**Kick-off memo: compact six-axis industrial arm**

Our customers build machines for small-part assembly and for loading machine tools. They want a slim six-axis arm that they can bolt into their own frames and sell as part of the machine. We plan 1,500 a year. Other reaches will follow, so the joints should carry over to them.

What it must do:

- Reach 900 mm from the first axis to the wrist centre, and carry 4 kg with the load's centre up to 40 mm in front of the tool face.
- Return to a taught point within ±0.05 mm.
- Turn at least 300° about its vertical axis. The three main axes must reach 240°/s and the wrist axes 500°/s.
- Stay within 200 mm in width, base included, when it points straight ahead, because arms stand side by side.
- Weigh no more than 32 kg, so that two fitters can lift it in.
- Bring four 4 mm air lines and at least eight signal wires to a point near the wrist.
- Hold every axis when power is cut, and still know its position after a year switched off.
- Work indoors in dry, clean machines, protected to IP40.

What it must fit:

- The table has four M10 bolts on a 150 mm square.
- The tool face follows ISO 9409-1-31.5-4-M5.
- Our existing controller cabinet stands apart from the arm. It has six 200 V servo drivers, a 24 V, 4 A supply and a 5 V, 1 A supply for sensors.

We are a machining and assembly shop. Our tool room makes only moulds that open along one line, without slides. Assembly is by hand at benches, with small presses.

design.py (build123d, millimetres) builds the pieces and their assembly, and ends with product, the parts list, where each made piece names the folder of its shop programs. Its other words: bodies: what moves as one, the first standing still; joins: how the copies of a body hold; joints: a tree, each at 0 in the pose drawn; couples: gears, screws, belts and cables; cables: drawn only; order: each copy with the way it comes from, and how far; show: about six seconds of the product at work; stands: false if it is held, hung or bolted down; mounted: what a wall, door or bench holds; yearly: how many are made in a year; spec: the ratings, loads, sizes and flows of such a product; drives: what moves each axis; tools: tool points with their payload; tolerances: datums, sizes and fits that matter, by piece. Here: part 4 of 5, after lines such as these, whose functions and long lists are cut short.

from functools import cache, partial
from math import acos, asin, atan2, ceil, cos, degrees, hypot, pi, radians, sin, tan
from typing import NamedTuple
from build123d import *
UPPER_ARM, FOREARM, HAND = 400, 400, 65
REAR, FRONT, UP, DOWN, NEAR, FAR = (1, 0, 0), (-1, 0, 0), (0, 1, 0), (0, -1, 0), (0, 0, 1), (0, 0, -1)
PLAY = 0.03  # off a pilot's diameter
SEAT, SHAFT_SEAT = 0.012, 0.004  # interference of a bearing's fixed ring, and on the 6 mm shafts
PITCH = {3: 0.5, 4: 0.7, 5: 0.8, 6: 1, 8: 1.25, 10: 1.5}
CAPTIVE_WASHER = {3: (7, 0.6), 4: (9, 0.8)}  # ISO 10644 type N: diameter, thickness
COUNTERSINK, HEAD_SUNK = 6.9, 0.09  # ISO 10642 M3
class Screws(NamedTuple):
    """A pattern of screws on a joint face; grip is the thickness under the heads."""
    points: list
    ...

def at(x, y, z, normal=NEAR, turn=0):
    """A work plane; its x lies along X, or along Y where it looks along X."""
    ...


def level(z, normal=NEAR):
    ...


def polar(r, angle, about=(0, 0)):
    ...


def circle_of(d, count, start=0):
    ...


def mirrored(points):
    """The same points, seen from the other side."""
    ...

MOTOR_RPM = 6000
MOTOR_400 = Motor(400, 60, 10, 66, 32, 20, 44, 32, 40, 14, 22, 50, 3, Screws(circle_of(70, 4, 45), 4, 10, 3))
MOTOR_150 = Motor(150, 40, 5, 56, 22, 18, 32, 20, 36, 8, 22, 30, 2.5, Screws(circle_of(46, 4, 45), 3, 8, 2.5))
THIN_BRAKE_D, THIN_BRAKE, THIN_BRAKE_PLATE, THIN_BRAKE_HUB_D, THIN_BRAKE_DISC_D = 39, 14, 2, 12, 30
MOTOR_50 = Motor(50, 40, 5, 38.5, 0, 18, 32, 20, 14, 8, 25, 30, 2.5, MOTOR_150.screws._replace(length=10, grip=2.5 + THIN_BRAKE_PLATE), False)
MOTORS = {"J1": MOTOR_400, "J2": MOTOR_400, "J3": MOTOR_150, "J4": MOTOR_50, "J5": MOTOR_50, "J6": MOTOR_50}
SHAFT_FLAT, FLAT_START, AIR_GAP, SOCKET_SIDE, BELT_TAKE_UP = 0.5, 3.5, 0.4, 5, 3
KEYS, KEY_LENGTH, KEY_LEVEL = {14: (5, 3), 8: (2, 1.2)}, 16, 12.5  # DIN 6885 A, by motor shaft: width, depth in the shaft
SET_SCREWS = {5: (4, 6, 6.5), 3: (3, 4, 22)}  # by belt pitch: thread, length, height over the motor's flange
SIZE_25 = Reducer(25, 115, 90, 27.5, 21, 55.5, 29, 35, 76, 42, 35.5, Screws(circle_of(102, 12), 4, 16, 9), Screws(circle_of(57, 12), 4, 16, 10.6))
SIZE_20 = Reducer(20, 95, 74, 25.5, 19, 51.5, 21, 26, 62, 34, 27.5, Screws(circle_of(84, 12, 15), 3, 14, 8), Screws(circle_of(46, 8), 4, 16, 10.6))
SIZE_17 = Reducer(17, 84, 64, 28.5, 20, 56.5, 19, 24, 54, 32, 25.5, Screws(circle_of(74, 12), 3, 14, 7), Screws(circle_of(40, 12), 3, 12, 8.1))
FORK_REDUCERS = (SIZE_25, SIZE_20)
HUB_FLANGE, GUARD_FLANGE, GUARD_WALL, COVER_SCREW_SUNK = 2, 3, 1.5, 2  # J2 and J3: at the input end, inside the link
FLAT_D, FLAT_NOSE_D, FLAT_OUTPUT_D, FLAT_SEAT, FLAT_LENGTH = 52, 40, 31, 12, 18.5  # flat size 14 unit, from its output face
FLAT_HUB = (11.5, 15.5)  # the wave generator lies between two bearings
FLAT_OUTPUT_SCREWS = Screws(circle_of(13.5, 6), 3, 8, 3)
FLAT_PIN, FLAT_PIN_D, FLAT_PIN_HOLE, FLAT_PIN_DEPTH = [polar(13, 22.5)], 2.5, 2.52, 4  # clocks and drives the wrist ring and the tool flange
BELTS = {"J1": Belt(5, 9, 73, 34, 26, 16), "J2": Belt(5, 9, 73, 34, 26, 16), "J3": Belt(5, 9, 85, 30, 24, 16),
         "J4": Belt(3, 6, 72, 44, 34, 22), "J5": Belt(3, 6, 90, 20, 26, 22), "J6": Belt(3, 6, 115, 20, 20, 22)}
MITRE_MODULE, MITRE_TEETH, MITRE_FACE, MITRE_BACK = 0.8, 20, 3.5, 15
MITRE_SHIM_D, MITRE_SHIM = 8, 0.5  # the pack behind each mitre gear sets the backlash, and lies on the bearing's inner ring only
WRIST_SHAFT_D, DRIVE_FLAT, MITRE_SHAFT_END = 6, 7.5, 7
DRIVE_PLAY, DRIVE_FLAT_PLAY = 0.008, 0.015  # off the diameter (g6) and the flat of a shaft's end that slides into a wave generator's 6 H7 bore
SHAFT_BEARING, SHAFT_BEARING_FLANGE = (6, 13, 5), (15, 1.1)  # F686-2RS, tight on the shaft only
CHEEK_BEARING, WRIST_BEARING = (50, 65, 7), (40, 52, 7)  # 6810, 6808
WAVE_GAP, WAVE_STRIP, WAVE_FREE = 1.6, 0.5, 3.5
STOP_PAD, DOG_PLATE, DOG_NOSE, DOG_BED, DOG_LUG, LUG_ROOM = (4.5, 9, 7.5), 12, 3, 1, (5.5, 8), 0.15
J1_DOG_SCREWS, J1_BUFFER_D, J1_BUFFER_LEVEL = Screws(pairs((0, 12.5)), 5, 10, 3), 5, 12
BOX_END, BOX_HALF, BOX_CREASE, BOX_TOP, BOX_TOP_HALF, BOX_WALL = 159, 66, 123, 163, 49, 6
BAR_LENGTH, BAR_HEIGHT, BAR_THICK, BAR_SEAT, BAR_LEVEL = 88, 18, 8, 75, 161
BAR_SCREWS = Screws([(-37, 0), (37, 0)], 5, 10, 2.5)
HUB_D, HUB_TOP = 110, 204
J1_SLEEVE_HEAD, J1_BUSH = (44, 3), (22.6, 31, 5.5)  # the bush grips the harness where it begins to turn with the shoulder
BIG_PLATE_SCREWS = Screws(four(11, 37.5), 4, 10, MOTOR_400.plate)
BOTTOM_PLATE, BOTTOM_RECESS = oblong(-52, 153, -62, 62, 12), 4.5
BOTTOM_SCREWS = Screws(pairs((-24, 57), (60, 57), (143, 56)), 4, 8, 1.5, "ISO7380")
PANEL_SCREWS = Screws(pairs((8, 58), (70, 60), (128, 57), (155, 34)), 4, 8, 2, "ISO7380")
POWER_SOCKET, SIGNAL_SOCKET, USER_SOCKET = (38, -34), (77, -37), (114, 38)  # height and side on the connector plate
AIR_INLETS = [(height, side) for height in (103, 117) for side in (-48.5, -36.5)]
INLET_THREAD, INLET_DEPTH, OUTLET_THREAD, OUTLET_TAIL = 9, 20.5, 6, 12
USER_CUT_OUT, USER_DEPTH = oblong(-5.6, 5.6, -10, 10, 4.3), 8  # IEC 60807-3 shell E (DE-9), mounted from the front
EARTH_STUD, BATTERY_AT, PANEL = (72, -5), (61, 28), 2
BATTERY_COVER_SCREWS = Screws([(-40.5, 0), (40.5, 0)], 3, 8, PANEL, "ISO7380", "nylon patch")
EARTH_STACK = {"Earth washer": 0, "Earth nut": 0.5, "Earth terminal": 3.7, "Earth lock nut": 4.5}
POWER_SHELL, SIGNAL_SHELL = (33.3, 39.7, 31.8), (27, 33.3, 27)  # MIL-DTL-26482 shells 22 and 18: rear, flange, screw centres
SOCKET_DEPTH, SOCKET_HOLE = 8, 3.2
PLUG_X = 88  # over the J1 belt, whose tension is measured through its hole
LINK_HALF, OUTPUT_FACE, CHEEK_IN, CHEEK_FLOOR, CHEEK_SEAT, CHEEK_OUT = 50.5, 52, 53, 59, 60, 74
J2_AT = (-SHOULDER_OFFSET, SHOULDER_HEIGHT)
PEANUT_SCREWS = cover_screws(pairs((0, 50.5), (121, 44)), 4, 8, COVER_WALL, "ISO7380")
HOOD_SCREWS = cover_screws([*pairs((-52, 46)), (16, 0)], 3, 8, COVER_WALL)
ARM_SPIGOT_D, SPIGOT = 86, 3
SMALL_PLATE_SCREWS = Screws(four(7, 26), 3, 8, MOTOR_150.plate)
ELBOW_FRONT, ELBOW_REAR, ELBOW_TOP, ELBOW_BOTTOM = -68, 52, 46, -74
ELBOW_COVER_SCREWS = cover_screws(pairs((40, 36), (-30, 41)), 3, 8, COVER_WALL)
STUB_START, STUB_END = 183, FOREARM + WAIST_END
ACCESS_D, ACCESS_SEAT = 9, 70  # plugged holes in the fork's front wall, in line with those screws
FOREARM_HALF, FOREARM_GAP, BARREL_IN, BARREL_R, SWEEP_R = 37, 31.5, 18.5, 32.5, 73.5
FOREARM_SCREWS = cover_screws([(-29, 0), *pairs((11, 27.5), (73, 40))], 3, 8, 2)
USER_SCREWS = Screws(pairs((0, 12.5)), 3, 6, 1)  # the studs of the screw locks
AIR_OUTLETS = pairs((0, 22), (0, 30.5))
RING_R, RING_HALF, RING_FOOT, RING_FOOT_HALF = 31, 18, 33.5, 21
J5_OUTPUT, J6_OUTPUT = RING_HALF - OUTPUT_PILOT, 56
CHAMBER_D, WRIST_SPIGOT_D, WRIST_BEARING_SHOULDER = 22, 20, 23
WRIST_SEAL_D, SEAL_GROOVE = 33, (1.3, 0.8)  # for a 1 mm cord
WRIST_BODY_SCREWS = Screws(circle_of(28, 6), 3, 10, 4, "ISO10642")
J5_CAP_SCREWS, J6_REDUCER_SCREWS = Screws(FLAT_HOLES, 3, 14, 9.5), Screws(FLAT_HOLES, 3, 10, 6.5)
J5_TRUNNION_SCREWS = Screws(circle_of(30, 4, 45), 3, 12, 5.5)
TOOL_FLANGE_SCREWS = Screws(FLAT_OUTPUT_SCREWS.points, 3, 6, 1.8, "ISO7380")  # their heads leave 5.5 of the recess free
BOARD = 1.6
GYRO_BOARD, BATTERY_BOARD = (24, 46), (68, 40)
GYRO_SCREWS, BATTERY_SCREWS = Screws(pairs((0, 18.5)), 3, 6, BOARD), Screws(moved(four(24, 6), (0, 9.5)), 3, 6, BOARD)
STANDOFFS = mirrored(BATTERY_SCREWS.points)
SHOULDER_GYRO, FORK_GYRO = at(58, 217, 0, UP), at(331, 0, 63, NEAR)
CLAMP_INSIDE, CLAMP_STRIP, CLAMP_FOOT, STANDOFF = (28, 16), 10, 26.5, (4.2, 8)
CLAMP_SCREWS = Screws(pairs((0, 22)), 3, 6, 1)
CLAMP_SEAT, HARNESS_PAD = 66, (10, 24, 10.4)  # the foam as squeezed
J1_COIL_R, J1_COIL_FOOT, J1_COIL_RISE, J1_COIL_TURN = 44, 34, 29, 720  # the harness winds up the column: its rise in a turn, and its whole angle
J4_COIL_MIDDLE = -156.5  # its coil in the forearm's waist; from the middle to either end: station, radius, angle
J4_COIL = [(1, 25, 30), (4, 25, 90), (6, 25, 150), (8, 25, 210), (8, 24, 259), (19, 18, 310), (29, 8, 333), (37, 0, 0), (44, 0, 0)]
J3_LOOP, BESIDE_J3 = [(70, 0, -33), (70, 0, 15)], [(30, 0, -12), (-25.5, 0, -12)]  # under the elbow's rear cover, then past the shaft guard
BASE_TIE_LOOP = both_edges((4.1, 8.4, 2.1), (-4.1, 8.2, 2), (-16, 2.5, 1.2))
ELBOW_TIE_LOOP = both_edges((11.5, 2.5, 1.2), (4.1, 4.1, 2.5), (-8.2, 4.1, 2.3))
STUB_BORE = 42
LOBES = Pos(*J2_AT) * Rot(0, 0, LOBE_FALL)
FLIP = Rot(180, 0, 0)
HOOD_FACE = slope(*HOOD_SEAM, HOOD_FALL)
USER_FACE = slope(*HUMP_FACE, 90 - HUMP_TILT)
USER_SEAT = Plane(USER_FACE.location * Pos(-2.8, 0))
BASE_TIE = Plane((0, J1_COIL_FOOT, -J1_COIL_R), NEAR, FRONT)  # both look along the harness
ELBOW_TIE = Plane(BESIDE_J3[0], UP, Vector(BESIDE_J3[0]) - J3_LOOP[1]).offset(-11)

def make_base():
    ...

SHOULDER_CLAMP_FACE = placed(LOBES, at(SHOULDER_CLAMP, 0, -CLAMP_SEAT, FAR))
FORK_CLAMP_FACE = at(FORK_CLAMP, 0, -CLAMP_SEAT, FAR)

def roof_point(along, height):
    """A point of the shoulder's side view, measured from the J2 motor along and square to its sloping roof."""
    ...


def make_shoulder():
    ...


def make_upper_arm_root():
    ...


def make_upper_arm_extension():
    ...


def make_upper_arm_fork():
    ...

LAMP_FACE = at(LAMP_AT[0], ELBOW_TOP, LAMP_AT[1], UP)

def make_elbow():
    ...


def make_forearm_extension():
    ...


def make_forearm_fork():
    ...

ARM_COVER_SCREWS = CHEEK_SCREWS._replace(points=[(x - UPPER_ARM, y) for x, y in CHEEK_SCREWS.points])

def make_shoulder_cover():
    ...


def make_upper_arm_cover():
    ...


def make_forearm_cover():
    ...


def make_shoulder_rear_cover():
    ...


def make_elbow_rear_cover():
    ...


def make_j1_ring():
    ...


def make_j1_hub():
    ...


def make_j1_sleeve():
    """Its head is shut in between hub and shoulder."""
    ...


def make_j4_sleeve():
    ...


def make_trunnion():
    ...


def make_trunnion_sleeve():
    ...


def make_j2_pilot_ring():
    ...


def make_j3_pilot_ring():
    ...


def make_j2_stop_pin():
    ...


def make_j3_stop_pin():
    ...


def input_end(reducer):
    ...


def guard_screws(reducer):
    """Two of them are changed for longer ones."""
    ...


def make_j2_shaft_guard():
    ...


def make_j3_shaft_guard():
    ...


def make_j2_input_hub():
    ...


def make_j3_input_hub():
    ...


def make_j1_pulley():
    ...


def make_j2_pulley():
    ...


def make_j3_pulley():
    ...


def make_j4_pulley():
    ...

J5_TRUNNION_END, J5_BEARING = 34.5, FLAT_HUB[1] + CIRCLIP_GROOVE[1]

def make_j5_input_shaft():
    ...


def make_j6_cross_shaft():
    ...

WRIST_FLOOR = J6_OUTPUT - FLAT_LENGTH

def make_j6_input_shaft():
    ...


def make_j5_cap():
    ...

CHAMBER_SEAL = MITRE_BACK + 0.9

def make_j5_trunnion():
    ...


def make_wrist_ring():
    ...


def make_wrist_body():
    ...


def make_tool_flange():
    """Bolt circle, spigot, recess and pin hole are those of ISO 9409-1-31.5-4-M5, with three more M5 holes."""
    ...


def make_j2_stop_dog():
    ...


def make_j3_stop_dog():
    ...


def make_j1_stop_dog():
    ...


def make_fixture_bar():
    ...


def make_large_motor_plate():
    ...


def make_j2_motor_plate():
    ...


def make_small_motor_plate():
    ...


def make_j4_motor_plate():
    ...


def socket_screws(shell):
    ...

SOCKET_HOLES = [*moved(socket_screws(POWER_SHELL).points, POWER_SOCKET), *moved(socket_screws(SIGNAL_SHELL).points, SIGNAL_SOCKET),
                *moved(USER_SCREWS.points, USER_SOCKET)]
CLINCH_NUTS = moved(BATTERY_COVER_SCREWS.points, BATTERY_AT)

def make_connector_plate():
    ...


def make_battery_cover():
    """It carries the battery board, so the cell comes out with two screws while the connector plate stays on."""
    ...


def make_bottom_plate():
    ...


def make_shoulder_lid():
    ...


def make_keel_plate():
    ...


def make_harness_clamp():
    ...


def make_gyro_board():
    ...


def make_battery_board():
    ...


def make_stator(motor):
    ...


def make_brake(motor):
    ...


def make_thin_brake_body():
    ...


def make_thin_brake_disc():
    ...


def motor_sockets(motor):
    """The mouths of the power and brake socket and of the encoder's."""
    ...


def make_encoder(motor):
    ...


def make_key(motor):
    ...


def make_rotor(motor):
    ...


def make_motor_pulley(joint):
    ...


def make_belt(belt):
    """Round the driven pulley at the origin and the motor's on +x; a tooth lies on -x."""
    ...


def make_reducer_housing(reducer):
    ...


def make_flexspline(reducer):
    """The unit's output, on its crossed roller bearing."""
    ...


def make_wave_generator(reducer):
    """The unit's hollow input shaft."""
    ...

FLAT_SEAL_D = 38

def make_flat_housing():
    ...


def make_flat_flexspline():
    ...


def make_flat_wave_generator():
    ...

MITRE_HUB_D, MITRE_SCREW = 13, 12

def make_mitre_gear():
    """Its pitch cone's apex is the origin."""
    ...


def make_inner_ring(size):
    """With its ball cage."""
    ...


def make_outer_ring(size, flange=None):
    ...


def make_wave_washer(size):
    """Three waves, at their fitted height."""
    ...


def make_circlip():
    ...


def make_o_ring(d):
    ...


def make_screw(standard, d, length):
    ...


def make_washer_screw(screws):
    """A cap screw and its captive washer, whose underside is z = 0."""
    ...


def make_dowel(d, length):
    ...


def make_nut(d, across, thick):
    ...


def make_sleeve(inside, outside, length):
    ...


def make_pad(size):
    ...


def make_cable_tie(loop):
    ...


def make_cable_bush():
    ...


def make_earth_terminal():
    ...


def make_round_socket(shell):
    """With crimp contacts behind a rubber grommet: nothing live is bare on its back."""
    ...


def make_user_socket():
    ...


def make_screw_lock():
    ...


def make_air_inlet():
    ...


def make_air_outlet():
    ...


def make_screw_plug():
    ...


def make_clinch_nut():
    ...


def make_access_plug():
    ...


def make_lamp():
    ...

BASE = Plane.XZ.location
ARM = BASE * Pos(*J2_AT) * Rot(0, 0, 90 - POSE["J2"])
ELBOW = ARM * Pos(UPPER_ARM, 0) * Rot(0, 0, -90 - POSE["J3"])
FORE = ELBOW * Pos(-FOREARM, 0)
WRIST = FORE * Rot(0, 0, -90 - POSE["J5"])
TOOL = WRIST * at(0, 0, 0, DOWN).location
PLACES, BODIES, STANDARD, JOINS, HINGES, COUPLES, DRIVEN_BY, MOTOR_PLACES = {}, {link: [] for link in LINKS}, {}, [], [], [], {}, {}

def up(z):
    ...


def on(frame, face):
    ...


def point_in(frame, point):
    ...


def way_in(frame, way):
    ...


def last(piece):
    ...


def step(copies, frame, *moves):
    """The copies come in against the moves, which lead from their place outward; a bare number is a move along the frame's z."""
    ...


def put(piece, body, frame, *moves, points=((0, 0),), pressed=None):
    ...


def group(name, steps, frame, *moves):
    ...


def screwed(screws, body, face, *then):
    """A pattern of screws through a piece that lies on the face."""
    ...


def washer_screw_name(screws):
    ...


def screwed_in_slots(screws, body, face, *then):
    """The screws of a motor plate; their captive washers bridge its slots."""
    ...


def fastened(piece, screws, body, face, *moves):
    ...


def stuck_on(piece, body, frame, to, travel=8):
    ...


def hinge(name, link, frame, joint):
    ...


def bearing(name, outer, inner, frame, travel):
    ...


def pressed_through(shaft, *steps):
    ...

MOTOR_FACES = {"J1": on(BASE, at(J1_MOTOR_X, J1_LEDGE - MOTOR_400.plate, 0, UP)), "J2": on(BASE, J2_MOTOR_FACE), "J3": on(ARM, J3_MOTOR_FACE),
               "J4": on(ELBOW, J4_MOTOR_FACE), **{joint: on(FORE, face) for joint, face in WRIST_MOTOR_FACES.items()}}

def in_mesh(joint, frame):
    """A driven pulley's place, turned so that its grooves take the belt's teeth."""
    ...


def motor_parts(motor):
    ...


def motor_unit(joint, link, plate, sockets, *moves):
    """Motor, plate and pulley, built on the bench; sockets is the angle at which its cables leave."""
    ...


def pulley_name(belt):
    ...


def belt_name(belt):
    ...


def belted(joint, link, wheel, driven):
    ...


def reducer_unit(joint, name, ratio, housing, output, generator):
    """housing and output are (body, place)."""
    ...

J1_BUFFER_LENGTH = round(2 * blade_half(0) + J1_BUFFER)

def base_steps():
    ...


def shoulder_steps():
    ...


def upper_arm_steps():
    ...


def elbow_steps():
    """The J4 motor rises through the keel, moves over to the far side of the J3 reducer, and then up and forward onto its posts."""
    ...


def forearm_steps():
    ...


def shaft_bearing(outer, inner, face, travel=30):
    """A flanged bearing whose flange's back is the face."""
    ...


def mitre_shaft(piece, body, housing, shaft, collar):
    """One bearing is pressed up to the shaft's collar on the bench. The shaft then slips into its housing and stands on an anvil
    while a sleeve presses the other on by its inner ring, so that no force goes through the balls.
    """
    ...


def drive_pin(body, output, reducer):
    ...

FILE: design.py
def wrist_steps():
    """The ring is bedded on the J5 output in liquid gasket, which closes its six screw holes; the film is left out"""
    link, far, seat = "wrist", WRIST * FLIP, FORE * up(J5_OUTPUT)
    shaft = in_mesh("J5", FORE)
    cap = [put("J5 cap", "forearm", seat * up(FLAT_LENGTH)), rings := shaft_bearing("forearm", "J5 input", seat * up(J5_BEARING) * FLIP),
           put("J5 input shaft", "J5 input", shaft, 40), put("Circlip", "J5 input", seat * up(FLAT_HUB[1] + 0.05), -20)]
    gear = [step(reducer_unit("J5", "J5 reducer", -80, ("forearm", seat), (link, WRIST * up(J5_OUTPUT)), shaft * up(J5_OUTPUT)), seat),
            drive_pin(link, WRIST * up(J5_OUTPUT), "J5 reducer")]
    steps = [put("Wrist ring", link, WRIST, (0, -80, 0)), *group("J5 gear", gear, seat, 40),
             screwed(FLAT_OUTPUT_SCREWS, link, far * up(-J5_OUTPUT), 60), put("Reducer O-ring", "forearm", seat * up(FLAT_LENGTH - 0.4), 30),
             *group("J5 cap", cap, seat, 30), screwed(J5_CAP_SCREWS, "forearm", seat * up(FLAT_SEAT))]
    pressed_through("J5 input shaft", rings)
    JOINS.append([rings["put"][0], last("J5 cap"), "glue"])

    crossing = in_mesh("J6", far)
    half_tooth = 180 / MITRE_TEETH
    geared = TOOL * Rot(0, 0, half_tooth - (far.inverse() * crossing).orientation.Z)  # a tooth of one mitre gear in a gap of the other
    body = [put("Wrist body", link, TOOL), *mitre_shaft("J6 input shaft", "J6 input", TOOL, geared, WRIST_FLOOR),
            put("Wrist O-ring", link, TOOL * up(RING_FOOT + SEAL_GROOVE[1] / 2), -40)]
    cross = "J6 cross shaft"
    trunnion = [put("J5 trunnion", link, far),
                rings := bearing("Wrist bearing", "forearm", link, FORE * FLIP * up(WRIST_BEARING_SHOULDER + WAVE_GAP), -40),
                *mitre_shaft(cross, cross, far, crossing, J5_TRUNNION_END),
                {**put("Chamber O-ring", link, far * up(CHAMBER_SEAL + 0.65)), "in_place": "opened"}]
    hinge(cross, link, far, "J5")
    steps += [*group("wrist body", body, TOOL, 50), screwed(WRIST_BODY_SCREWS, link, TOOL * up(RING_FOOT - HEAD_SUNK)),
              put("Wrist wave washer", "forearm", FORE * FLIP * up(WRIST_BEARING_SHOULDER), 30),
              *group("J5 trunnion", trunnion, far, 50), screwed(J5_TRUNNION_SCREWS, link, far * up(RING_HALF))]
    pressed_through("J5 trunnion", rings)

    output = TOOL * up(J6_OUTPUT) * FLIP
    steps += [put("Reducer O-ring", link, output * up(FLAT_LENGTH - 0.4), -40),
              step(reducer_unit("J6", "Reducer 14", -50, (link, output), ("flange", output), geared * up(J6_OUTPUT) * FLIP), TOOL, 40),
              screwed(J6_REDUCER_SCREWS, link, TOOL * up(WRIST_FLOOR)), drive_pin("flange", output, "Reducer 14"),
              put("Tool flange", "flange", TOOL, 30), screwed(TOOL_FLANGE_SCREWS, "flange", TOOL * up(J6_OUTPUT))]
    COUPLES.append({"follows": cross, "drive": "J6 input", "ratio": -1, "between": ["Mitre gear-2", "Mitre gear-1"]})
    for joint, sockets, wheel, driven in (("J5", -90, "J5 input shaft", "J5 input"), ("J6", 90, cross, cross)):
        steps += [*motor_unit(joint, "forearm", "Small motor plate", sockets, 90), screwed_in_slots(SMALL_PLATE_SCREWS, "forearm", MOTOR_FACES[joint]),
                  belted(joint, "forearm", wheel, driven)]
    return steps


def user_socket(link, face):
    return [put("User socket", link, face, 20), put("Screw lock", link, face * up(USER_SCREWS.grip), 20, points=USER_SCREWS.points)]


BATTERY_FACE = at(BOX_END + 2 * PANEL - STANDOFF[1], *BATTERY_AT, FRONT)


def panel_steps():
    link, back = "base", on(BASE, at(BOX_END, 0, 0, REAR))
    outside, inside, stud = back * up(PANEL), back * FLIP, back * Pos(*EARTH_STUD) * FLIP
    panel = [put("Connector plate", link, back),
             put("Clinch nut", link, inside, 20, points=mirrored(CLINCH_NUTS), pressed="Connector plate"),
             *fastened("Power socket", socket_screws(POWER_SHELL), link, outside * Pos(*POWER_SOCKET)),
             *fastened("Signal socket", socket_screws(SIGNAL_SHELL), link, outside * Pos(*SIGNAL_SOCKET)),
             put("Air inlet", link, outside, 30, points=AIR_INLETS), put("Air inlet nut", link, inside, 30, points=mirrored(AIR_INLETS)),
             *user_socket(link, outside * Pos(*USER_SOCKET)),
             put("Nut M3", link, inside, 20, points=mirrored(SOCKET_HOLES)),
             screwed(Screws([EARTH_STUD], 4, 12, PANEL, "ISO7380", "earth stud with lock nut"), link, back),
             *(put(piece, link, stud * up(z) * Rot(0, 0, 180), 20) for piece, z in EARTH_STACK.items())]
    hatch = outside * Pos(*BATTERY_AT)
    battery = [put("Battery cover", link, hatch), put("Standoff", link, hatch * up(PANEL) * FLIP, -20, points=mirrored(STANDOFFS), pressed="Battery cover"),
               *fastened("Battery board", BATTERY_SCREWS, link, on(BASE, BATTERY_FACE))]
    return [*group("connector plate", panel, back, 40), screwed(PANEL_SCREWS, link, back),
            *group("battery", battery, back, 40), screwed(BATTERY_COVER_SCREWS, link, hatch)]


def closing_steps():
    steps = [*user_socket("forearm", on(FORE, USER_SEAT)), put("Air outlet", "forearm", on(FORE, USER_FACE), 20, points=AIR_OUTLETS),
             put("Screw plug", "base", on(BASE, at(PLUG_X, BOX_TOP, 0, UP)), 20),
             {**put("Cable bush", "forearm", on(FORE, at(STUB_END + SPIGOT, 0, 0, REAR))), "in_place": "opened"},
             {**put("J1 cable bush", "shoulder", on(BASE, at(0, HUB_TOP - J1_BUSH[2], 0, UP)), pressed="J1 sleeve"), "in_place": "opened"}]
    for casting, place in (("Base", on(BASE, BASE_TIE)), ("Elbow", on(ELBOW, ELBOW_TIE))):
        steps.append({**put(f"{casting} cable tie", casting.lower(), place), "in_place": "tied"})
        JOINS.append([last(f"{casting} cable tie"), last(casting), "tie"])
    for link, casting, face in (("shoulder", "Shoulder", on(BASE, SHOULDER_CLAMP_FACE)), ("upper arm", "Upper arm fork", on(ARM, FORK_CLAMP_FACE))):
        steps += [stuck_on("Harness pad", link, face * up(CHEEK_FLOOR - CLAMP_SEAT), casting, 30), *fastened("Harness clamp", CLAMP_SCREWS, link, face)]
    for side in (Location(), FLIP):
        steps += fastened("Shoulder cover", PEANUT_SCREWS, "shoulder", BASE * LOBES * side * up(CHEEK_OUT))
        steps += fastened("Upper arm cover", ARM_COVER_SCREWS, "upper arm", ARM * side * Pos(UPPER_ARM, 0, CHEEK_OUT))
        steps += fastened("Forearm cover", FOREARM_SCREWS, "forearm", FORE * side * up(FOREARM_HALF))
        steps += fastened("Fixture bar", BAR_SCREWS, "base", BASE * Pos(0, BAR_LEVEL) * side * up(BAR_SEAT))
    return [*steps, *fastened("Shoulder rear cover", HOOD_SCREWS, "shoulder", on(BASE, HOOD_FACE)),
            *fastened("Elbow rear cover", ELBOW_COVER_SCREWS, "elbow", on(ELBOW, at(ELBOW_REAR, 0, 0, REAR))),
            *fastened("Bottom plate", BOTTOM_SCREWS, "base", on(BASE, at(0, BOTTOM_RECESS, 0, DOWN)))]


ORDER = base_steps() + shoulder_steps() + upper_arm_steps() + elbow_steps() + forearm_steps() + wrist_steps() + panel_steps() + closing_steps()


# ================================================================ harness
# It is crimped on a board and drawn in bare; the contacts then click into their sockets, and an extractor frees them again.
# Each joint stands at the middle of its range while the greased lines are tied, so they twist half of it either way; drawn untwisted
# Between their grips the lines run free for 770 mm at J1 and 460 at J4, most of it in a coil that winds and unwinds as the joint turns.
CABLE_PITCH, CABLE_BEND, CHEEK_RUN, ROOT_RUN, WAIST_RUN = 4.1, 12.5, 75.5, -17, -24
BEHIND_J1_MOTOR, BEHIND_J2_MOTOR = 66, 37.5
NOOK = 0.93  # of the pitch: the wrist motors' cables lie between the air tubes


def rounded(corners, radius, wide=NEAR):
    """Stations (point, direction, the bundle's wide way) along a line of corners; radius(inward, wide) gives each bend's."""
    corners, wide = [Vector(corner) for corner in corners], Vector(wide)
    ways = [(b - a).normalized() for a, b in zip(corners, corners[1:])]
    stations = [(corners[0], ways[0], wide)]
    for corner, before, after in zip(corners[1:], ways, ways[1:]):
        angle, normal = before.get_angle(after), before.cross(after).normalized()
        inward, axis = normal.cross(before), Axis((0, 0, 0), normal)
        r = radius(inward, wide)
        centre = corner - before * r * tan(radians(angle / 2)) + inward * r
        parts = ceil(angle / 31)
        stations += [(centre - inward.rotate(axis, a) * r, before.rotate(axis, a), wide.rotate(axis, a))
                     for a in (angle * k / parts for k in range(parts + 1))]
        wide = stations[-1][2]
    stations.append((corners[-1], ways[-1], wide))
    return [here for here, before in zip(stations, [None] + stations) if not before or (here[0] - before[0]).dot(here[1]) > 0.3]


def by_j2_motor(along, height, z):
    return *roof_point(along, height), z


def j1_coil():
    column, side = at(0, J1_COIL_FOOT, 0, UP, 90), 45
    r = J1_COIL_R / cos(radians(side / 2))
    return [column.from_local_coords((*polar(r, angle + side / 2), J1_COIL_RISE * angle / 360)) for angle in range(0, J1_COIL_TURN, side)]


def j4_coil():
    middle = at(J4_COIL_MIDDLE, 0, 0, FRONT)
    return [middle.from_local_coords((*polar(r, way * angle), way * x)) for way in (-1, 1) for x, r, angle in J4_COIL[::way]]


# the bundle's runs: body, frame, wide way, corners; from one body to the next it twists along the joint's axis
BUNDLE = [("base", BASE, DOWN, [BASE_TIE.offset(-10).origin, *j1_coil(), (-J1_COIL_R, 93, -J1_COIL_R), (-J1_COIL_R, 97, 4), (0, 107, 0), (0, 128, 0)]),
          ("shoulder", BASE, NEAR, [(0, 196, 0), (0, 210.4, 0), by_j2_motor(BEHIND_J2_MOTOR, -46, 0), by_j2_motor(BEHIND_J2_MOTOR, -8.5, 0),
                                    by_j2_motor(BEHIND_J2_MOTOR, -8.5, -CHEEK_RUN), by_j2_motor(4.3, -8.5, -CHEEK_RUN), (*J2_AT, -CHEEK_RUN), (*J2_AT, -58)]),
          ("upper arm", ARM, UP, [(0, 0, -35), (0, 0, ROOT_RUN), (100, 0, ROOT_RUN), (170, 0, WAIST_RUN), (200, 0, WAIST_RUN)]),
          ("upper arm", ARM, UP, [(208, 0, WAIST_RUN), (231.5, 0, WAIST_RUN), (231.5, 0, -CHEEK_RUN), (UPPER_ARM, 0, -CHEEK_RUN), (UPPER_ARM, 0, -58)]),
          ("elbow", ELBOW, way_in(ELBOW.inverse() * ARM, UP), [(0, 0, -53), (0, 0, J3_LOOP[0][2]), (20, 0, J3_LOOP[0][2])]),
          ("elbow", ELBOW, UP, [(50, 0, J3_LOOP[0][2]), *J3_LOOP, ELBOW_TIE.offset(-3).origin]),
          ("elbow", ELBOW, UP, [ELBOW_TIE.offset(3).origin, *BESIDE_J3, (-39, 0, 0), (-48, 0, 0)]),
          ("forearm", ELBOW, (0, *polar(1, -30)), j4_coil())]


def cable(d, finish, slot=(0, 0), runs=0, before=(), after=()):
    """A cable that lies in one slot of the bundle for some runs; before and after are its own ends, as (body, frame, corners)."""
    def own(body, frame, corners):
        return [(body, frame, point, way) for point, way, _ in rounded(corners, lambda *_: 3.15 * d)]

    stations = own(*before) if before else []
    for run in BUNDLE[:runs]:
        stations += [(*run[:2], *station) for station in in_slot(run, slot)]
    stations += own(*after) if after else []
    return {"d": d, "finish": finish, "through": [[body, point_in(frame, point), way_in(frame, way)] for body, frame, point, way in stations]}


def in_slot(run, slot):
    """The stations (point, direction) of one line; the bundle thins, and bends more tightly, from the base outward."""
    body, _, wide, corners = run

    def radius(inward, across):
        return CABLE_BEND + CABLE_PITCH * {"base": 2.7, "forearm": 1}.get(body, 1 + abs(inward.dot(across)))

    return [(point + (across * slot[0] + across.cross(way) * slot[1]) * CABLE_PITCH, way) for point, way, across in rounded(corners, radius, wide)]


def leaving(runs, slot, straight):
    """The first two corners of a line that leaves the bundle after so many runs."""
    point, way = in_slot(BUNDLE[runs - 1], slot)[-1]
    return [point + way, point + way * straight]


def past_j1_motor(socket, depth=SOCKET_DEPTH):
    return [(BOX_END + PANEL - depth, *socket), (BEHIND_J1_MOTOR, *socket)]


def from_panel(socket, slot, depth=SOCKET_DEPTH):
    """Lines on the tie's side of the J1 motor gather beside it; the others cross in front of it."""
    (x, y, z), _ = in_slot(BUNDLE[0], slot)[0]
    start, passed = past_j1_motor(socket, depth)
    return "base", BASE, [start, passed if socket[1] > 0 else (128, *socket), (BEHIND_J1_MOTOR, y, z), (x + 10, y, z)]


def pole(socket, k):
    return polar(5.8, 40 * k, (socket[0], SIGNAL_SOCKET[1] - 3))


def into_motor(joint, frame, k, *corners, reach=13):
    """The corners, then square into the motor's power socket (k = 0) or its encoder's."""
    x, y, z = motor_sockets(MOTORS[joint])[k]
    return [*corners, *(point_in(frame.inverse() * MOTOR_PLACES[joint], (x + out, y, z)) for out in (reach, 0))]


def in_forearm(slot, straight):
    return [corner + Vector(FOREARM, 0, 0) for corner in leaving(8, slot, straight)]


def motor_cables():
    p, cables = CABLE_PITCH, []
    for k, (socket, finish) in enumerate(((POWER_SOCKET, "black rubber"), (SIGNAL_SOCKET, "grey rubber"))):
        large, small = (3, 3) if k else (4.5, 3.5)
        j5, j6 = ((side * NOOK, (1 - 2 * k) * NOOK) for side in (-1, 1))
        cables.append(cable(large, finish, before=("base", BASE, into_motor("J1", BASE, k, *past_j1_motor(pole(socket, 4)), reach=20))))
        for joint, pin, d, slot, runs, body, frame, corners, reach in (
                ("J2", 5, large, (-k, 2.1), 1, "shoulder", BASE, [(-2.1 * p, y, -k * p) for y in (196, 216.5)], 18 - 6 * k),
                ("J3", 3, small, (2, k - 1), 3, "upper arm", ARM, [*leaving(3, (2, k - 1), 27.5), (227.5, 32 + 4 * k, -26)], 12.5 + 4 * k),
                ("J4", 6, small, (-2, k), 6, "elbow", ELBOW, leaving(6, (-2, k), 9), 19 - 4 * k),
                ("J5", 2, small, j5, 8, "forearm", FORE, [*in_forearm(j5, 12), (168, -34, -6 - 4 * k), (124, -34, -6 - 4 * k)], 14.5),
                ("J6", 7, small, j6, 8, "forearm", FORE, [*in_forearm(j6, 12), (170, -33, 12 + 4 * k)], 13.5)):
            cables.append(cable(d, finish, slot, runs, from_panel(pole(socket, pin), slot), (body, frame, into_motor(joint, frame, k, *corners, reach=reach))))
    return cables


def brake_leads():
    """From each thin brake, round the motor's plate, into the plug of the motor's black cable."""
    (x, y, z), high, leads = motor_sockets(MOTOR_50)[0], MOTOR_50.plate + THIN_BRAKE - 5, []
    for joint, body, angle in (("J4", "elbow", 0), ("J5", "forearm", 35), ("J6", "forearm", 35)):
        rim, clear = polar(THIN_BRAKE_D / 2, angle), polar(34, angle)
        corners = [(*rim, high), (*clear, high), (*clear, -10), (x + 8, y + 3, z), (x, y + 3, z)]
        leads.append(cable(2, "black plastic", before=(body, MOTOR_PLACES[joint], corners)))
    return leads


def to_hump(face, slot, side, depth):
    return "forearm", FORE, [*in_forearm(slot, 21), *(face.from_local_coords((0, side, -back)) for back in (23, depth))]

def other_cables():
    p, plug, edge = CABLE_PITCH, BOARD + 1.5, GYRO_BOARD[0] / 2
    air = [cable(4, "blue plastic", slot, 8, from_panel(inlet, slot, INLET_DEPTH), to_hump(USER_FACE, slot, side, OUTLET_TAIL))
           for inlet, slot, (_, side) in zip(AIR_INLETS, ((0, -1), (0, 1), (-1, 0), (1, 0)), AIR_OUTLETS)]
    low, high = (tuple(face.from_local_coords((-edge, 0, plug))) for face in (SHOULDER_GYRO, FORK_GYRO))
    battery = [tuple(BATTERY_FACE.from_local_coords((0, BATTERY_BOARD[1] / 2 + out, plug))) for out in (0, 8.2)]
    slack = [(battery[1][0], 135, battery[1][2]), (143, 135, -15)]  # lets the cover come out 100 mm
    terminal = [point_in(BASE.inverse() * PLACES["Earth terminal"][0], (out, 0, 2)) for out in (18.3, 30)]
    backup, earth = ([(BOX_END + PANEL - SOCKET_DEPTH - back, height, side + aside) for back, aside in ((10, 25), (10, 9), (0, 9))]
                     for height, side in (SIGNAL_SOCKET, (POWER_SOCKET[0] - 4, POWER_SOCKET[1])))
    lamp = [cable(1.6, finish, (side, -1), 6, from_panel(pole(POWER_SOCKET, k), (side, -1)),
                  ("elbow", ELBOW, [*leaving(6, (side, -1), 9), (12, side * p + 6, -24), *(LAMP_FACE.from_local_coords((2 - 4 * k, 0, -back)) for back in (17, 9))]))
            for k, (finish, side) in enumerate((("red plastic", -1.8), ("black plastic", -2.2)))]
    return [*air, *lamp, cable(4, "grey rubber", (0, 0), 8, from_panel(USER_SOCKET, (0, 0), USER_DEPTH), to_hump(USER_SEAT, (0, 0), 0, USER_DEPTH)),
            cable(2.5, "grey rubber", (1, 2), 1, from_panel(pole(SIGNAL_SOCKET, 0), (1, 2)),
                  ("shoulder", BASE, [(-2 * p, 196, p), (-2 * p, 216, p), (12, 217, 18), (32, low[1], 0), low])),
            cable(2.5, "grey rubber", (2, 1), 3, from_panel(pole(SIGNAL_SOCKET, 1), (2, 1)),
                  ("upper arm", ARM, [*leaving(3, (2, 1), 29), (229, 2 * p, -48), (284, 0, -48), (284, 0, high[2]), high])),
            cable(2.5, "red plastic", before=("base", BASE, battery + slack + backup)),
            cable(2.5, "green plastic", before=("base", BASE, terminal + earth))]


# ================================================================ the list of pieces
def made(material, finish, *names):
    return {name: {"folder": name.lower().replace(" ", "_"), "material": material, "finish": finish} for name in names}


def bought(name, material, finish, grams=None, threads=None):
    return {"bought": name, "material": material, "finish": finish, **({"grams": grams} if grams else {}), **({"threads": threads} if threads else {})}


def threads(face, points, d, depth, male=False, pitch=None):
    return [{"male": male, "d": d, "pitch": pitch or PITCH[d], "from": point_in(face.location, (x, y, 0)), "to": point_in(face.location, (x, y, -depth))}
            for x, y in points]


def stub(d, length, pitch=None):
    return threads(Plane.XY, [(0, 0)], d, length, True, pitch)


def drive_parts():
    parts = {}
    finishes = {"stator": "black paint", "brake": "dark grey paint", "encoder": "black plastic", "rotor": "bright steel"}
    for motor, torque, brake, grams in ((MOTOR_400, 1.27, 1.3, (850, 400, 70, 280)), (MOTOR_150, 0.477, 0.5, (400, 190, 40, 120)),
                                        (MOTOR_50, 0.159, 0, (210, 35, 55))):
        name = f"AC servo motor {motor.watts} W 200 V, {torque} N m, 6000 rpm, with " + f"24 V brake {brake} N m and " * bool(brake) + "17-bit absolute encoder"
        for part, mass in zip([*motor_parts(motor), "rotor"], grams):
            parts[f"Motor {motor.watts} W {part}"] = bought(name, "steel", finishes[part], mass)
        parts[f"Motor {motor.watts} W stator"]["threads"] = threads(Plane.XY, motor.screws.points, motor.screws.d, 9)
    name = f"thin spring-applied brake 0.32 N m, 24 V to release and 7 V to hold open, 6000 rpm, {THIN_BRAKE_D} x {THIN_BRAKE} on a square plate, hub bored {MOTOR_50.shaft_d} with a flat"
    parts["Thin brake body"], parts["Thin brake disc"] = bought(name, "steel", "zinc steel", 95), bought(name, "steel", "bright steel", 10)
    for reducer, ratio, torque, grams in ((SIZE_25, 100, 87, (1428, 420, 200)), (SIZE_20, 100, 40, (938, 276, 120)), (SIZE_17, 50, 16, (680, 200, 120))):
        name = f"strain wave reducer, hollow unit {reducer.size}, {ratio} to 1, {torque} N m, bore {reducer.bore}"
        name, piece, screws = name + ", high-torque version" * (reducer is SIZE_25), f"Reducer {reducer.size}", reducer.output_screws
        cover = threads(level(COVER_SCREW_SUNK - reducer.depth, FAR), guard_screws(reducer).points, 3, 8 - COVER_SCREW_SUNK)
        parts[f"{piece} housing"] = bought(name, "alloy steel", "grey steel", grams[0], cover if reducer in FORK_REDUCERS else None)
        parts[f"{piece} flexspline"] = bought(name, "alloy steel", "bright steel", grams[1], threads(level(reducer.height), screws.points, screws.d, 1.5 * screws.d))
        parts[f"{piece} wave generator"] = bought(name, "alloy steel", "bright steel", grams[2], threads(input_end(reducer), circle_of(reducer.input_circle, 6), 3, 4.5))
    for piece, ratio, torque in (("J5 reducer", 80, 5.4), ("Reducer 14", 50, 3.7)):
        name = f"strain wave reducer, flat unit 14, {ratio} to 1, {torque} N m, input bore 6 with a flat"
        parts[f"{piece} housing"], parts[f"{piece} wave generator"] = bought(name, "alloy steel", "grey steel", 110), bought(name, "alloy steel", "bright steel", 20)
        parts[f"{piece} flexspline"] = bought(name, "alloy steel", "bright steel", 70, threads(level(0, FAR), FLAT_OUTPUT_SCREWS.points, 3, 5.8))
    for motor in (MOTOR_400, MOTOR_150):
        parts[f"Motor {motor.watts} W key"] = bought("parallel key DIN6885 A {0} x {0} x {1}, steel C45".format(KEYS[motor.shaft_d][0], KEY_LENGTH), "steel C45", "bright steel")
    for joint, belt in BELTS.items():
        (d, length, height), shaft_d = SET_SCREWS[belt.pitch], MOTORS[joint].shaft_d
        parts[pulley_name(belt)] = bought(f"timing pulley HTD {belt.pitch}M, {belt.driving} teeth, {belt.width} mm belt, bore {shaft_d}, flanged" + ", keyed" * MOTORS[joint].keyed,
                                          "aluminium", "aluminium", threads=threads(at(shaft_d / 2 + length, 0, height, REAR), [(0, 0)], d, length))
        name = f"timing belt round-tooth {belt.pitch} mm, {belt.width} wide, endless, {belt.teeth * belt.pitch} long, {belt.teeth} teeth"
        parts[belt_name(belt)] = {**bought(name, "rubber", "black rubber"), "flexible": True}
    for screws in (BIG_PLATE_SCREWS, SMALL_PLATE_SCREWS):
        washer_d, thick = CAPTIVE_WASHER[screws.d]
        name = f"socket cap screw M{screws.d}x{screws.length}, 10.9, with a captive hardened washer {washer_d} x {thick}, ISO 10644"
        parts[washer_screw_name(screws)] = bought(name, "alloy steel", "zinc steel", threads=stub(screws.d, screws.length - thick))
    parts["Mitre gear"] = bought(f"mitre gear, module {MITRE_MODULE}, {MITRE_TEETH} teeth, hardened, bore {WRIST_SHAFT_D}", "alloy steel", "blackened steel",
                                 threads=threads(at(MITRE_HUB_D / 2, 0, MITRE_SCREW, REAR), [(0, 0)], 3, (MITRE_HUB_D - WRIST_SHAFT_D) / 2))
    parts["Mitre shim"] = bought(f"shim ring {WRIST_SHAFT_D} x {MITRE_SHIM_D} x {MITRE_SHIM}, steel, made up to measure from 0.2 to 0.8 in steps of 0.02", "steel", "bright steel")
    for piece, name in (("Cheek bearing", "thin section bearing 50 x 65 x 7, radial, 6.1 kN"), ("Wrist bearing", "thin section bearing 40 x 52 x 7, radial, 3.4 kN"),
                        ("Shaft bearing", "flanged ball bearing F686-2RS, 6 x 13 x 5, clearance C3")):
        parts.update({f"{piece} {ring} ring": bought(name, "bearing steel", "bright steel") for ring in ("outer", "inner")})
    for piece, size in (("Cheek wave washer", CHEEK_BEARING), ("Wrist wave washer", WRIST_BEARING)):
        parts[piece] = {**bought(f"wave spring washer for a {size[1]} mm bore, {WAVE_STRIP} thick, free height {WAVE_FREE}", "spring steel", "blackened steel"), "flexible": True}
    return parts


def fittings():
    return {"Reducer O-ring": {"bought": f"ORING {FLAT_SEAL_D}x1"}, "Chamber O-ring": {"bought": f"ORING {CHAMBER_D - 2}x1"},
            "Standoff": {"bought": f"STANDOFF M3x{STANDOFF[1]}"}, "Nut M3": {"bought": "ISO4032 M3"}, "Earth nut": {"bought": "ISO4032 M4"},
            "Earth lock nut": {"bought": "ISO10511 M4"}, "Wrist O-ring": {"bought": f"ORING {WRIST_SEAL_D}x1"},
            "Earth terminal": bought("uninsulated cable lug M4 for 1.5 mm2", "copper, tinned", "tin", 0.8),
            "Circlip": {**bought("shaft circlip DIN 471 6 x 0.7, groove 5.7 x 0.8", "spring steel", "blackened steel"), "flexible": True},
            "Earth washer": bought("serrated lock washer DIN 6798 A 4.3, which bites through the paint", "spring steel", "zinc steel"),
            "Clinch nut": {"bought": "CLINCH M3"},
            "Drive pin": bought(f"hardened dowel pin ISO 8734, {FLAT_PIN_D} m6 x {2 * FLAT_PIN_DEPTH}", "hardened steel, 60 HRC", "bright steel"),
            "J1 stop buffer": bought(f"urethane round cord, 95 Shore A, {J1_BUFFER_D} x {J1_BUFFER_LENGTH}", "polyurethane rubber", "#e8e4d8 plastic"),
            "Access plug": bought(f"ribbed blanking plug for a {ACCESS_D} mm bore", "LDPE", "#e4e6e4 plastic"),
            "J1 cable bush": bought(f"split rubber cable bush for a {J1_BUSH[1]} mm bore, grips 17 to 23", "rubber", "black rubber"),
            "Stop pad": bought("urethane buffer pad, 95 Shore A, {} x {} x {}".format(*STOP_PAD), "polyurethane rubber", "#e8e4d8 plastic"),
            "Harness pad": bought("self-adhesive EPDM foam strip, 10 wide, 15 thick", "EPDM foam", "black rubber"),
            "Cable bush": bought(f"split rubber cable grommet for a {STUB_BORE} mm hole, grips 12 to 16", "rubber", "black rubber"),
            **{f"{casting} cable tie": {**bought("cable tie 3.6 x 140, nylon, 180 N", "pa66", "white plastic"), "flexible": True} for casting in ("Base", "Elbow")},
            "Power socket": bought("circular bayonet panel connector, shell 22, 41 crimp pins (14 of size 16, 13 A; 27 of size 20, 7.5 A), 600 V, keyed",
                                   "aluminium", "nickel", 45),
            "Signal socket": bought("circular bayonet panel connector, shell 18, 32 crimp sockets, keyed", "aluminium", "nickel", 30),
            "User socket": bought("D-shell panel connector DE-9, 9 crimp contacts, 30 V 1 A", "steel", "nickel", 6),
            "Screw lock": bought("D-sub female screw lock, 4-40 UNC, stud M3x6, thread lock", "brass", "nickel", threads=stub(USER_SCREWS.d, USER_SCREWS.length)),
            "Air inlet": bought("bulkhead push-in union for 4 mm tube, M9x0.75", "brass", "nickel", threads=stub(INLET_THREAD, INLET_DEPTH, 0.75)),
            "Air inlet nut": bought("panel nut M9x0.75", "brass", "nickel", threads=threads(level(3), [(0, 0)], INLET_THREAD, 3, pitch=0.75)),
            "Air outlet": bought("push-in fitting for 4 mm tube, M5, with a barbed tail", "brass", "#dcdcd8 plastic", threads=stub(5, OUTLET_THREAD)),
            "Screw plug": bought("screw plug M10, hexagon socket 5", "brass", "brass", threads=stub(10, 7)),
            "Lamp": bought("LED indicator lamp 24 V 20 mA, M8", "PC", "#f0a020 plastic", 4, stub(8, 9))}


def copies(name, piece):
    return [place * piece for place in PLACES[name]]


if __name__ == "__main__":
    assembly = Compound(children=[
        *copies("Base", make_base()),  # Base
        *copies("Shoulder", make_shoulder()),  # Shoulder
        *copies("Upper arm root", make_upper_arm_root()),  # Upper arm root
        *copies("Upper arm extension", make_upper_arm_extension()),  # Upper arm extension
        *copies("Upper arm fork", make_upper_arm_fork()),  # Upper arm fork
        *copies("Elbow", make_elbow()),  # Elbow
        *copies("Forearm extension", make_forearm_extension()),  # Forearm extension
        *copies("Forearm fork", make_forearm_fork()),  # Forearm fork
        *copies("Shoulder cover", make_shoulder_cover()),  # Shoulder cover
        *copies("Upper arm cover", make_upper_arm_cover()),  # Upper arm cover
        *copies("Forearm cover", make_forearm_cover()),  # Forearm cover
        *copies("Shoulder rear cover", make_shoulder_rear_cover()),  # Shoulder rear cover
        *copies("Elbow rear cover", make_elbow_rear_cover()),  # Elbow rear cover
        *copies("J1 ring", make_j1_ring()),  # J1 ring
        *copies("J1 hub", make_j1_hub()),  # J1 hub
        *copies("Trunnion", make_trunnion()),  # Trunnion
        *copies("J5 trunnion", make_j5_trunnion()),  # J5 trunnion
        *copies("J5 input shaft", make_j5_input_shaft()),  # J5 input shaft
        *copies("J6 cross shaft", make_j6_cross_shaft()),  # J6 cross shaft
        *copies("J6 input shaft", make_j6_input_shaft()),  # J6 input shaft
        *copies("Tool flange", make_tool_flange()),  # Tool flange
        *copies("J2 pilot ring", make_j2_pilot_ring()),  # J2 pilot ring
        *copies("J3 pilot ring", make_j3_pilot_ring()),  # J3 pilot ring
        *copies("J2 stop pin", make_j2_stop_pin()),  # J2 stop pin
        *copies("J3 stop pin", make_j3_stop_pin()),  # J3 stop pin
        *copies("J1 stop dog", make_j1_stop_dog()),  # J1 stop dog
        *copies("J2 stop dog", make_j2_stop_dog()),  # J2 stop dog
        *copies("J3 stop dog", make_j3_stop_dog()),  # J3 stop dog
        *copies("Wrist body", make_wrist_body()),  # Wrist body
        *copies("Wrist ring", make_wrist_ring()),  # Wrist ring
        *copies("J1 pulley", make_j1_pulley()),  # J1 pulley
        *copies("J2 pulley", make_j2_pulley()),  # J2 pulley
        *copies("J3 pulley", make_j3_pulley()),  # J3 pulley
        *copies("J4 pulley", make_j4_pulley()),  # J4 pulley
        *copies("J5 cap", make_j5_cap()),  # J5 cap
        *copies("Fixture bar", make_fixture_bar()),  # Fixture bar
        *copies("J1 sleeve", make_j1_sleeve()),  # J1 sleeve
        *copies("J4 sleeve", make_j4_sleeve()),  # J4 sleeve
        *copies("Trunnion sleeve", make_trunnion_sleeve()),  # Trunnion sleeve
        *copies("J2 shaft guard", make_j2_shaft_guard()),  # J2 shaft guard
        *copies("J3 shaft guard", make_j3_shaft_guard()),  # J3 shaft guard
        *copies("J2 input hub", make_j2_input_hub()),  # J2 input hub
        *copies("J3 input hub", make_j3_input_hub()),  # J3 input hub
        *copies("Large motor plate", make_large_motor_plate()),  # Large motor plate
        *copies("J2 motor plate", make_j2_motor_plate()),  # J2 motor plate
        *copies("Small motor plate", make_small_motor_plate()),  # Small motor plate
        *copies("J4 motor plate", make_j4_motor_plate()),  # J4 motor plate
        *copies("Harness clamp", make_harness_clamp()),  # Harness clamp
        *copies("Bottom plate", make_bottom_plate()),  # Bottom plate
        *copies("Connector plate", make_connector_plate()),  # Connector plate
        *copies("Battery cover", make_battery_cover()),  # Battery cover
        *copies("Shoulder lid", make_shoulder_lid()),  # Shoulder lid
        *copies("Keel plate", make_keel_plate()),  # Keel plate
        *copies("Gyro board", make_gyro_board()),  # Gyro board
        *copies("Battery board", make_battery_board()),  # Battery board
        *copies("Motor 400 W stator", make_stator(MOTOR_400)),  # Motor 400 W stator
        *copies("Motor 400 W brake", make_brake(MOTOR_400)),  # Motor 400 W brake
        *copies("Motor 400 W encoder", make_encoder(MOTOR_400)),  # Motor 400 W encoder
        *copies("Motor 400 W rotor", make_rotor(MOTOR_400)),  # Motor 400 W rotor
        *copies("Motor 400 W key", make_key(MOTOR_400)),  # Motor 400 W key
        *copies("Motor 150 W stator", make_stator(MOTOR_150)),  # Motor 150 W stator
        *copies("Motor 150 W brake", make_brake(MOTOR_150)),  # Motor 150 W brake
        *copies("Motor 150 W encoder", make_encoder(MOTOR_150)),  # Motor 150 W encoder
        *copies("Motor 150 W rotor", make_rotor(MOTOR_150)),  # Motor 150 W rotor
        *copies("Motor 150 W key", make_key(MOTOR_150)),  # Motor 150 W key
        *copies("Motor 50 W stator", make_stator(MOTOR_50)),  # Motor 50 W stator
        *copies("Thin brake body", make_thin_brake_body()),  # Thin brake body
        *copies("Thin brake disc", make_thin_brake_disc()),  # Thin brake disc
        *copies("Motor 50 W encoder", make_encoder(MOTOR_50)),  # Motor 50 W encoder
        *copies("Motor 50 W rotor", make_rotor(MOTOR_50)),  # Motor 50 W rotor
        *copies("Reducer 25 housing", make_reducer_housing(SIZE_25)),  # Reducer 25 housing
        *copies("Reducer 25 flexspline", make_flexspline(SIZE_25)),  # Reducer 25 flexspline
        *copies("Reducer 25 wave generator", make_wave_generator(SIZE_25)),  # Reducer 25 wave generator
        *copies("Reducer 20 housing", make_reducer_housing(SIZE_20)),  # Reducer 20 housing
        *copies("Reducer 20 flexspline", make_flexspline(SIZE_20)),  # Reducer 20 flexspline
        *copies("Reducer 20 wave generator", make_wave_generator(SIZE_20)),  # Reducer 20 wave generator
        *copies("Reducer 17 housing", make_reducer_housing(SIZE_17)),  # Reducer 17 housing
        *copies("Reducer 17 flexspline", make_flexspline(SIZE_17)),  # Reducer 17 flexspline
        *copies("Reducer 17 wave generator", make_wave_generator(SIZE_17)),  # Reducer 17 wave generator
        *copies("J5 reducer housing", make_flat_housing()),  # J5 reducer housing
        *copies("J5 reducer wave generator", make_flat_wave_generator()),  # J5 reducer wave generator
        *copies("J5 reducer flexspline", make_flat_flexspline()),  # J5 reducer flexspline
        *copies("Reducer 14 housing", make_flat_housing()),  # Reducer 14 housing
        *copies("Reducer 14 wave generator", make_flat_wave_generator()),  # Reducer 14 wave generator
        *copies("Reducer 14 flexspline", make_flat_flexspline()),  # Reducer 14 flexspline
        *copies("Motor pulley 5M 26", make_motor_pulley("J1")),  # Motor pulley 5M 26
        *copies("Belt 5M 365", make_belt(BELTS["J1"])),  # Belt 5M 365
        *copies("Motor pulley 5M 24", make_motor_pulley("J3")),  # Motor pulley 5M 24
        *copies("Belt 5M 425", make_belt(BELTS["J3"])),  # Belt 5M 425
        *copies("Motor pulley 3M 34", make_motor_pulley("J4")),  # Motor pulley 3M 34
        *copies("Belt 3M 216", make_belt(BELTS["J4"])),  # Belt 3M 216
        *copies("Motor pulley 3M 26", make_motor_pulley("J5")),  # Motor pulley 3M 26
        *copies("Motor pulley 3M 20", make_motor_pulley("J6")),  # Motor pulley 3M 20
        *copies("Belt 3M 270", make_belt(BELTS["J5"])),  # Belt 3M 270
        *copies("Belt 3M 345", make_belt(BELTS["J6"])),  # Belt 3M 345
        *copies("Mitre gear", make_mitre_gear()),  # Mitre gear
        *copies("Mitre shim", make_sleeve(WRIST_SHAFT_D + 2 * PLAY, MITRE_SHIM_D, MITRE_SHIM)),  # Mitre shim
        *copies("Cheek bearing outer ring", make_outer_ring(CHEEK_BEARING)),  # Cheek bearing outer ring
        *copies("Cheek bearing inner ring", make_inner_ring(CHEEK_BEARING)),  # Cheek bearing inner ring
        *copies("Wrist bearing outer ring", make_outer_ring(WRIST_BEARING)),  # Wrist bearing outer ring
        *copies("Wrist bearing inner ring", make_inner_ring(WRIST_BEARING)),  # Wrist bearing inner ring
        *copies("Shaft bearing outer ring", make_outer_ring(SHAFT_BEARING, SHAFT_BEARING_FLANGE)),  # Shaft bearing outer ring
        *copies("Shaft bearing inner ring", make_inner_ring(SHAFT_BEARING)),  # Shaft bearing inner ring
        *copies("Cheek wave washer", make_wave_washer(CHEEK_BEARING)),  # Cheek wave washer
        *copies("Wrist wave washer", make_wave_washer(WRIST_BEARING)),  # Wrist wave washer
        *copies("Reducer O-ring", make_o_ring(FLAT_SEAL_D)),  # Reducer O-ring
        *copies("Chamber O-ring", make_o_ring(CHAMBER_D - 2)),  # Chamber O-ring
        *copies("Standoff", make_sleeve(3, *STANDOFF)),  # Standoff
        *copies("Nut M3", make_nut(3, 5.5, 2.4)),  # Nut M3
        *copies("Earth nut", make_nut(4, 7, 3.2)),  # Earth nut
        *copies("Earth lock nut", make_nut(4, 7, 5)),  # Earth lock nut
        *copies("Wrist O-ring", make_o_ring(WRIST_SEAL_D)),  # Wrist O-ring
        *copies("Earth terminal", make_earth_terminal()),  # Earth terminal
        *copies("Circlip", make_circlip()),  # Circlip
        *copies("Earth washer", make_sleeve(4.3, 8, 0.5)),  # Earth washer
        *copies("Stop pad", make_pad(STOP_PAD)),  # Stop pad
        *copies("J1 stop buffer", make_dowel(J1_BUFFER_D, J1_BUFFER_LENGTH)),  # J1 stop buffer
        *copies("Drive pin", make_dowel(FLAT_PIN_D, 2 * FLAT_PIN_DEPTH)),  # Drive pin
        *copies("Access plug", make_access_plug()),  # Access plug
        *copies("Clinch nut", make_clinch_nut()),  # Clinch nut
        *copies("J1 cable bush", make_sleeve(*J1_BUSH)),  # J1 cable bush
        *copies("Harness pad", make_pad(HARNESS_PAD)),  # Harness pad
        *copies("Cable bush", make_cable_bush()),  # Cable bush
        *copies("Base cable tie", make_cable_tie(BASE_TIE_LOOP)),  # Base cable tie
        *copies("Elbow cable tie", make_cable_tie(ELBOW_TIE_LOOP)),  # Elbow cable tie
        *copies("Power socket", make_round_socket(POWER_SHELL)),  # Power socket
        *copies("Signal socket", make_round_socket(SIGNAL_SHELL)),  # Signal socket
        *copies("User socket", make_user_socket()),  # User socket
        *copies("Screw lock", make_screw_lock()),  # Screw lock
        *copies("Air inlet", make_air_inlet()),  # Air inlet
        *copies("Air inlet nut", make_nut(INLET_THREAD, 11, 3)),  # Air inlet nut
        *copies("Air outlet", make_air_outlet()),  # Air outlet
        *copies("Screw plug", make_screw_plug()),  # Screw plug
        *copies("Lamp", make_lamp()),  # Lamp
        *copies("Cap screw M4x10, thread lock", make_screw("ISO4762", 4, 10)),  # Cap screw M4x10, thread lock
        *copies("Cap screw M4x10 with washer, thread lock", make_washer_screw(BIG_PLATE_SCREWS)),  # Cap screw M4x10 with washer, thread lock
        *copies("Cap screw M3x8 with washer, thread lock", make_washer_screw(SMALL_PLATE_SCREWS)),  # Cap screw M3x8 with washer, thread lock
        *copies("Set screw M4x6, thread lock", make_screw("ISO4026", 4, 6)),  # Set screw M4x6, thread lock
        *copies("Dowel 5x12", make_dowel(5, 12)),  # Dowel 5x12
        *copies("Cap screw M4x16, thread lock", make_screw("ISO4762", 4, 16)),  # Cap screw M4x16, thread lock
        *copies("Cap screw M3x16, thread lock", make_screw("ISO4762", 3, 16)),  # Cap screw M3x16, thread lock
        *copies("Cap screw M6x20, thread lock", make_screw("ISO4762", 6, 20)),  # Cap screw M6x20, thread lock
        *copies("Button screw M3x10, thread lock", make_screw("ISO7380", 3, 10)),  # Button screw M3x10, thread lock
        *copies("Dowel 5x14", make_dowel(5, 14)),  # Dowel 5x14
        *copies("Cap screw M3x6, thread lock", make_screw("ISO4762", 3, 6)),  # Cap screw M3x6, thread lock
        *copies("Button screw M3x5, thread lock", make_screw("ISO7380", 3, 5)),  # Button screw M3x5, thread lock
        *copies("Cap screw M4x25, thread lock", make_screw("ISO4762", 4, 25)),  # Cap screw M4x25, thread lock
        *copies("Countersunk screw M3x8, thread lock", make_screw("ISO10642", 3, 8)),  # Countersunk screw M3x8, thread lock
        *copies("Cap screw M3x35, thread lock", make_screw("ISO4762", 3, 35)),  # Cap screw M3x35, thread lock
        *copies("Cap screw M6x25, thread lock", make_screw("ISO4762", 6, 25)),  # Cap screw M6x25, thread lock
        *copies("Cap screw M3x8, thread lock", make_screw("ISO4762", 3, 8)),  # Cap screw M3x8, thread lock
        *copies("Set screw M3x4, thread lock", make_screw("ISO4026", 3, 4)),  # Set screw M3x4, thread lock
        *copies("Cap screw M3x12, thread lock", make_screw("ISO4762", 3, 12)),  # Cap screw M3x12, thread lock
        *copies("Dowel 4x10", make_dowel(4, 10)),  # Dowel 4x10
        *copies("Cap screw M3x14, thread lock", make_screw("ISO4762", 3, 14)),  # Cap screw M3x14, thread lock
        *copies("Cap screw M3x25, thread lock", make_screw("ISO4762", 3, 25)),  # Cap screw M3x25, thread lock
        *copies("Button screw M3x6, thread lock", make_screw("ISO7380", 3, 6)),  # Button screw M3x6, thread lock
        *copies("Cap screw M5x16, thread lock", make_screw("ISO4762", 5, 16)),  # Cap screw M5x16, thread lock
        *copies("Countersunk screw M3x10, thread lock", make_screw("ISO10642", 3, 10)),  # Countersunk screw M3x10, thread lock
        *copies("Cap screw M3x10, thread lock", make_screw("ISO4762", 3, 10)),  # Cap screw M3x10, thread lock
        *copies("Button screw M3x8, thread lock", make_screw("ISO7380", 3, 8)),  # Button screw M3x8, thread lock
        *copies("Button screw M4x12, earth stud with lock nut", make_screw("ISO7380", 4, 12)),  # Button screw M4x12, earth stud with lock nut
        *copies("Button screw M4x8, thread lock", make_screw("ISO7380", 4, 8)),  # Button screw M4x8, thread lock
        *copies("Button screw M4x8, nylon patch", make_screw("ISO7380", 4, 8)),  # Button screw M4x8, nylon patch
        *copies("Cap screw M3x8, nylon patch", make_screw("ISO4762", 3, 8)),  # Cap screw M3x8, nylon patch
        *copies("Cap screw M5x10, thread lock", make_screw("ISO4762", 5, 10)),  # Cap screw M5x10, thread lock
        *copies("Cap screw M5x12, thread lock", make_screw("ISO4762", 5, 12)),  # Cap screw M5x12, thread lock
        *copies("Button screw M8x16, thread lock", make_screw("ISO7380", 8, 16)),  # Button screw M8x16, thread lock
        *copies("Button screw M3x8, nylon patch", make_screw("ISO7380", 3, 8)),  # Button screw M3x8, nylon patch
    ])

# Rated and peak torque at each joint in N m: the less of what the motor gives through its gearing and what the reducer bears; J1 is held lower by its driver.
# Size 25 is the high-torque version of its unit (as SHG-25-100: 87 rated, 140 on average, 204 peak); stretched out with 4 kg, J2 holds 88, and its motor gives 117.
# The units' crossed roller bearings run under tilting moments of 258 (size 25) and 124 (size 17). Stretched out with 4 kg, J1 carries 109 at rest, 198 in a
# swing at top speed and, for the instant of J2's peak, 242 level to 266 upright; J4 23, or 62 at the peak of J3. Plain cap screws are 12.9, button screws 10.9.
RATINGS = {"J1": (67, 157), "J2": (87, 204), "J3": (39, 82), "J4": (7.2, 21), "J5": (5.4, 16), "J6": (3.7, 12)}


def top_speed(joint):
    """Degrees a second."""
    ratio = next(abs(couple["ratio"]) for couple in COUPLES if couple["drive"] == joint)
    return int(6 * MOTOR_RPM * BELTS[joint].driving / BELTS[joint].driven / ratio)


def true_position(face, screws, zone):
    """The drawing's position tolerance on a pattern of tapped holes."""
    return [{"at": point_in(face.location, (x, y, -2)), "d": screws.d, "position": zone} for x, y in screws.points]


def reducer_seat(reducer):
    return true_position(at(0, 0, OUTPUT_FACE - reducer.height), reducer.flange_screws, FLANGE_ZONE)


def bearing_seat(d, *levels):
    return {"features": [{"at": [-d / 2, 0, z], "size": "js6"} for z in levels]}


def input_shaft_fits(seat, end):
    """The bearing's seat, and the round and the flat of the end that slides into the wave generator."""
    sliding = [{"at": [(DRIVE_PLAY - WRIST_SHAFT_D) / 2, 0, end], "size": "js6"},
               {"at": [WRIST_SHAFT_D / 2 - SHAFT_FLAT - DRIVE_FLAT_PLAY, 0, end], "place": DRIVE_FLAT_PLAY}]
    return {"features": bearing_seat(WRIST_SHAFT_D + SHAFT_SEAT, seat)["features"] + sliding}


FLANGE_ZONE, COVER_ZONE = 0.12, 0.3  # a reducer's holes are drilled in the set-up that bores its pilot

product = {
    "name": "Compact six-axis industrial arm",
    "yearly": 1500,
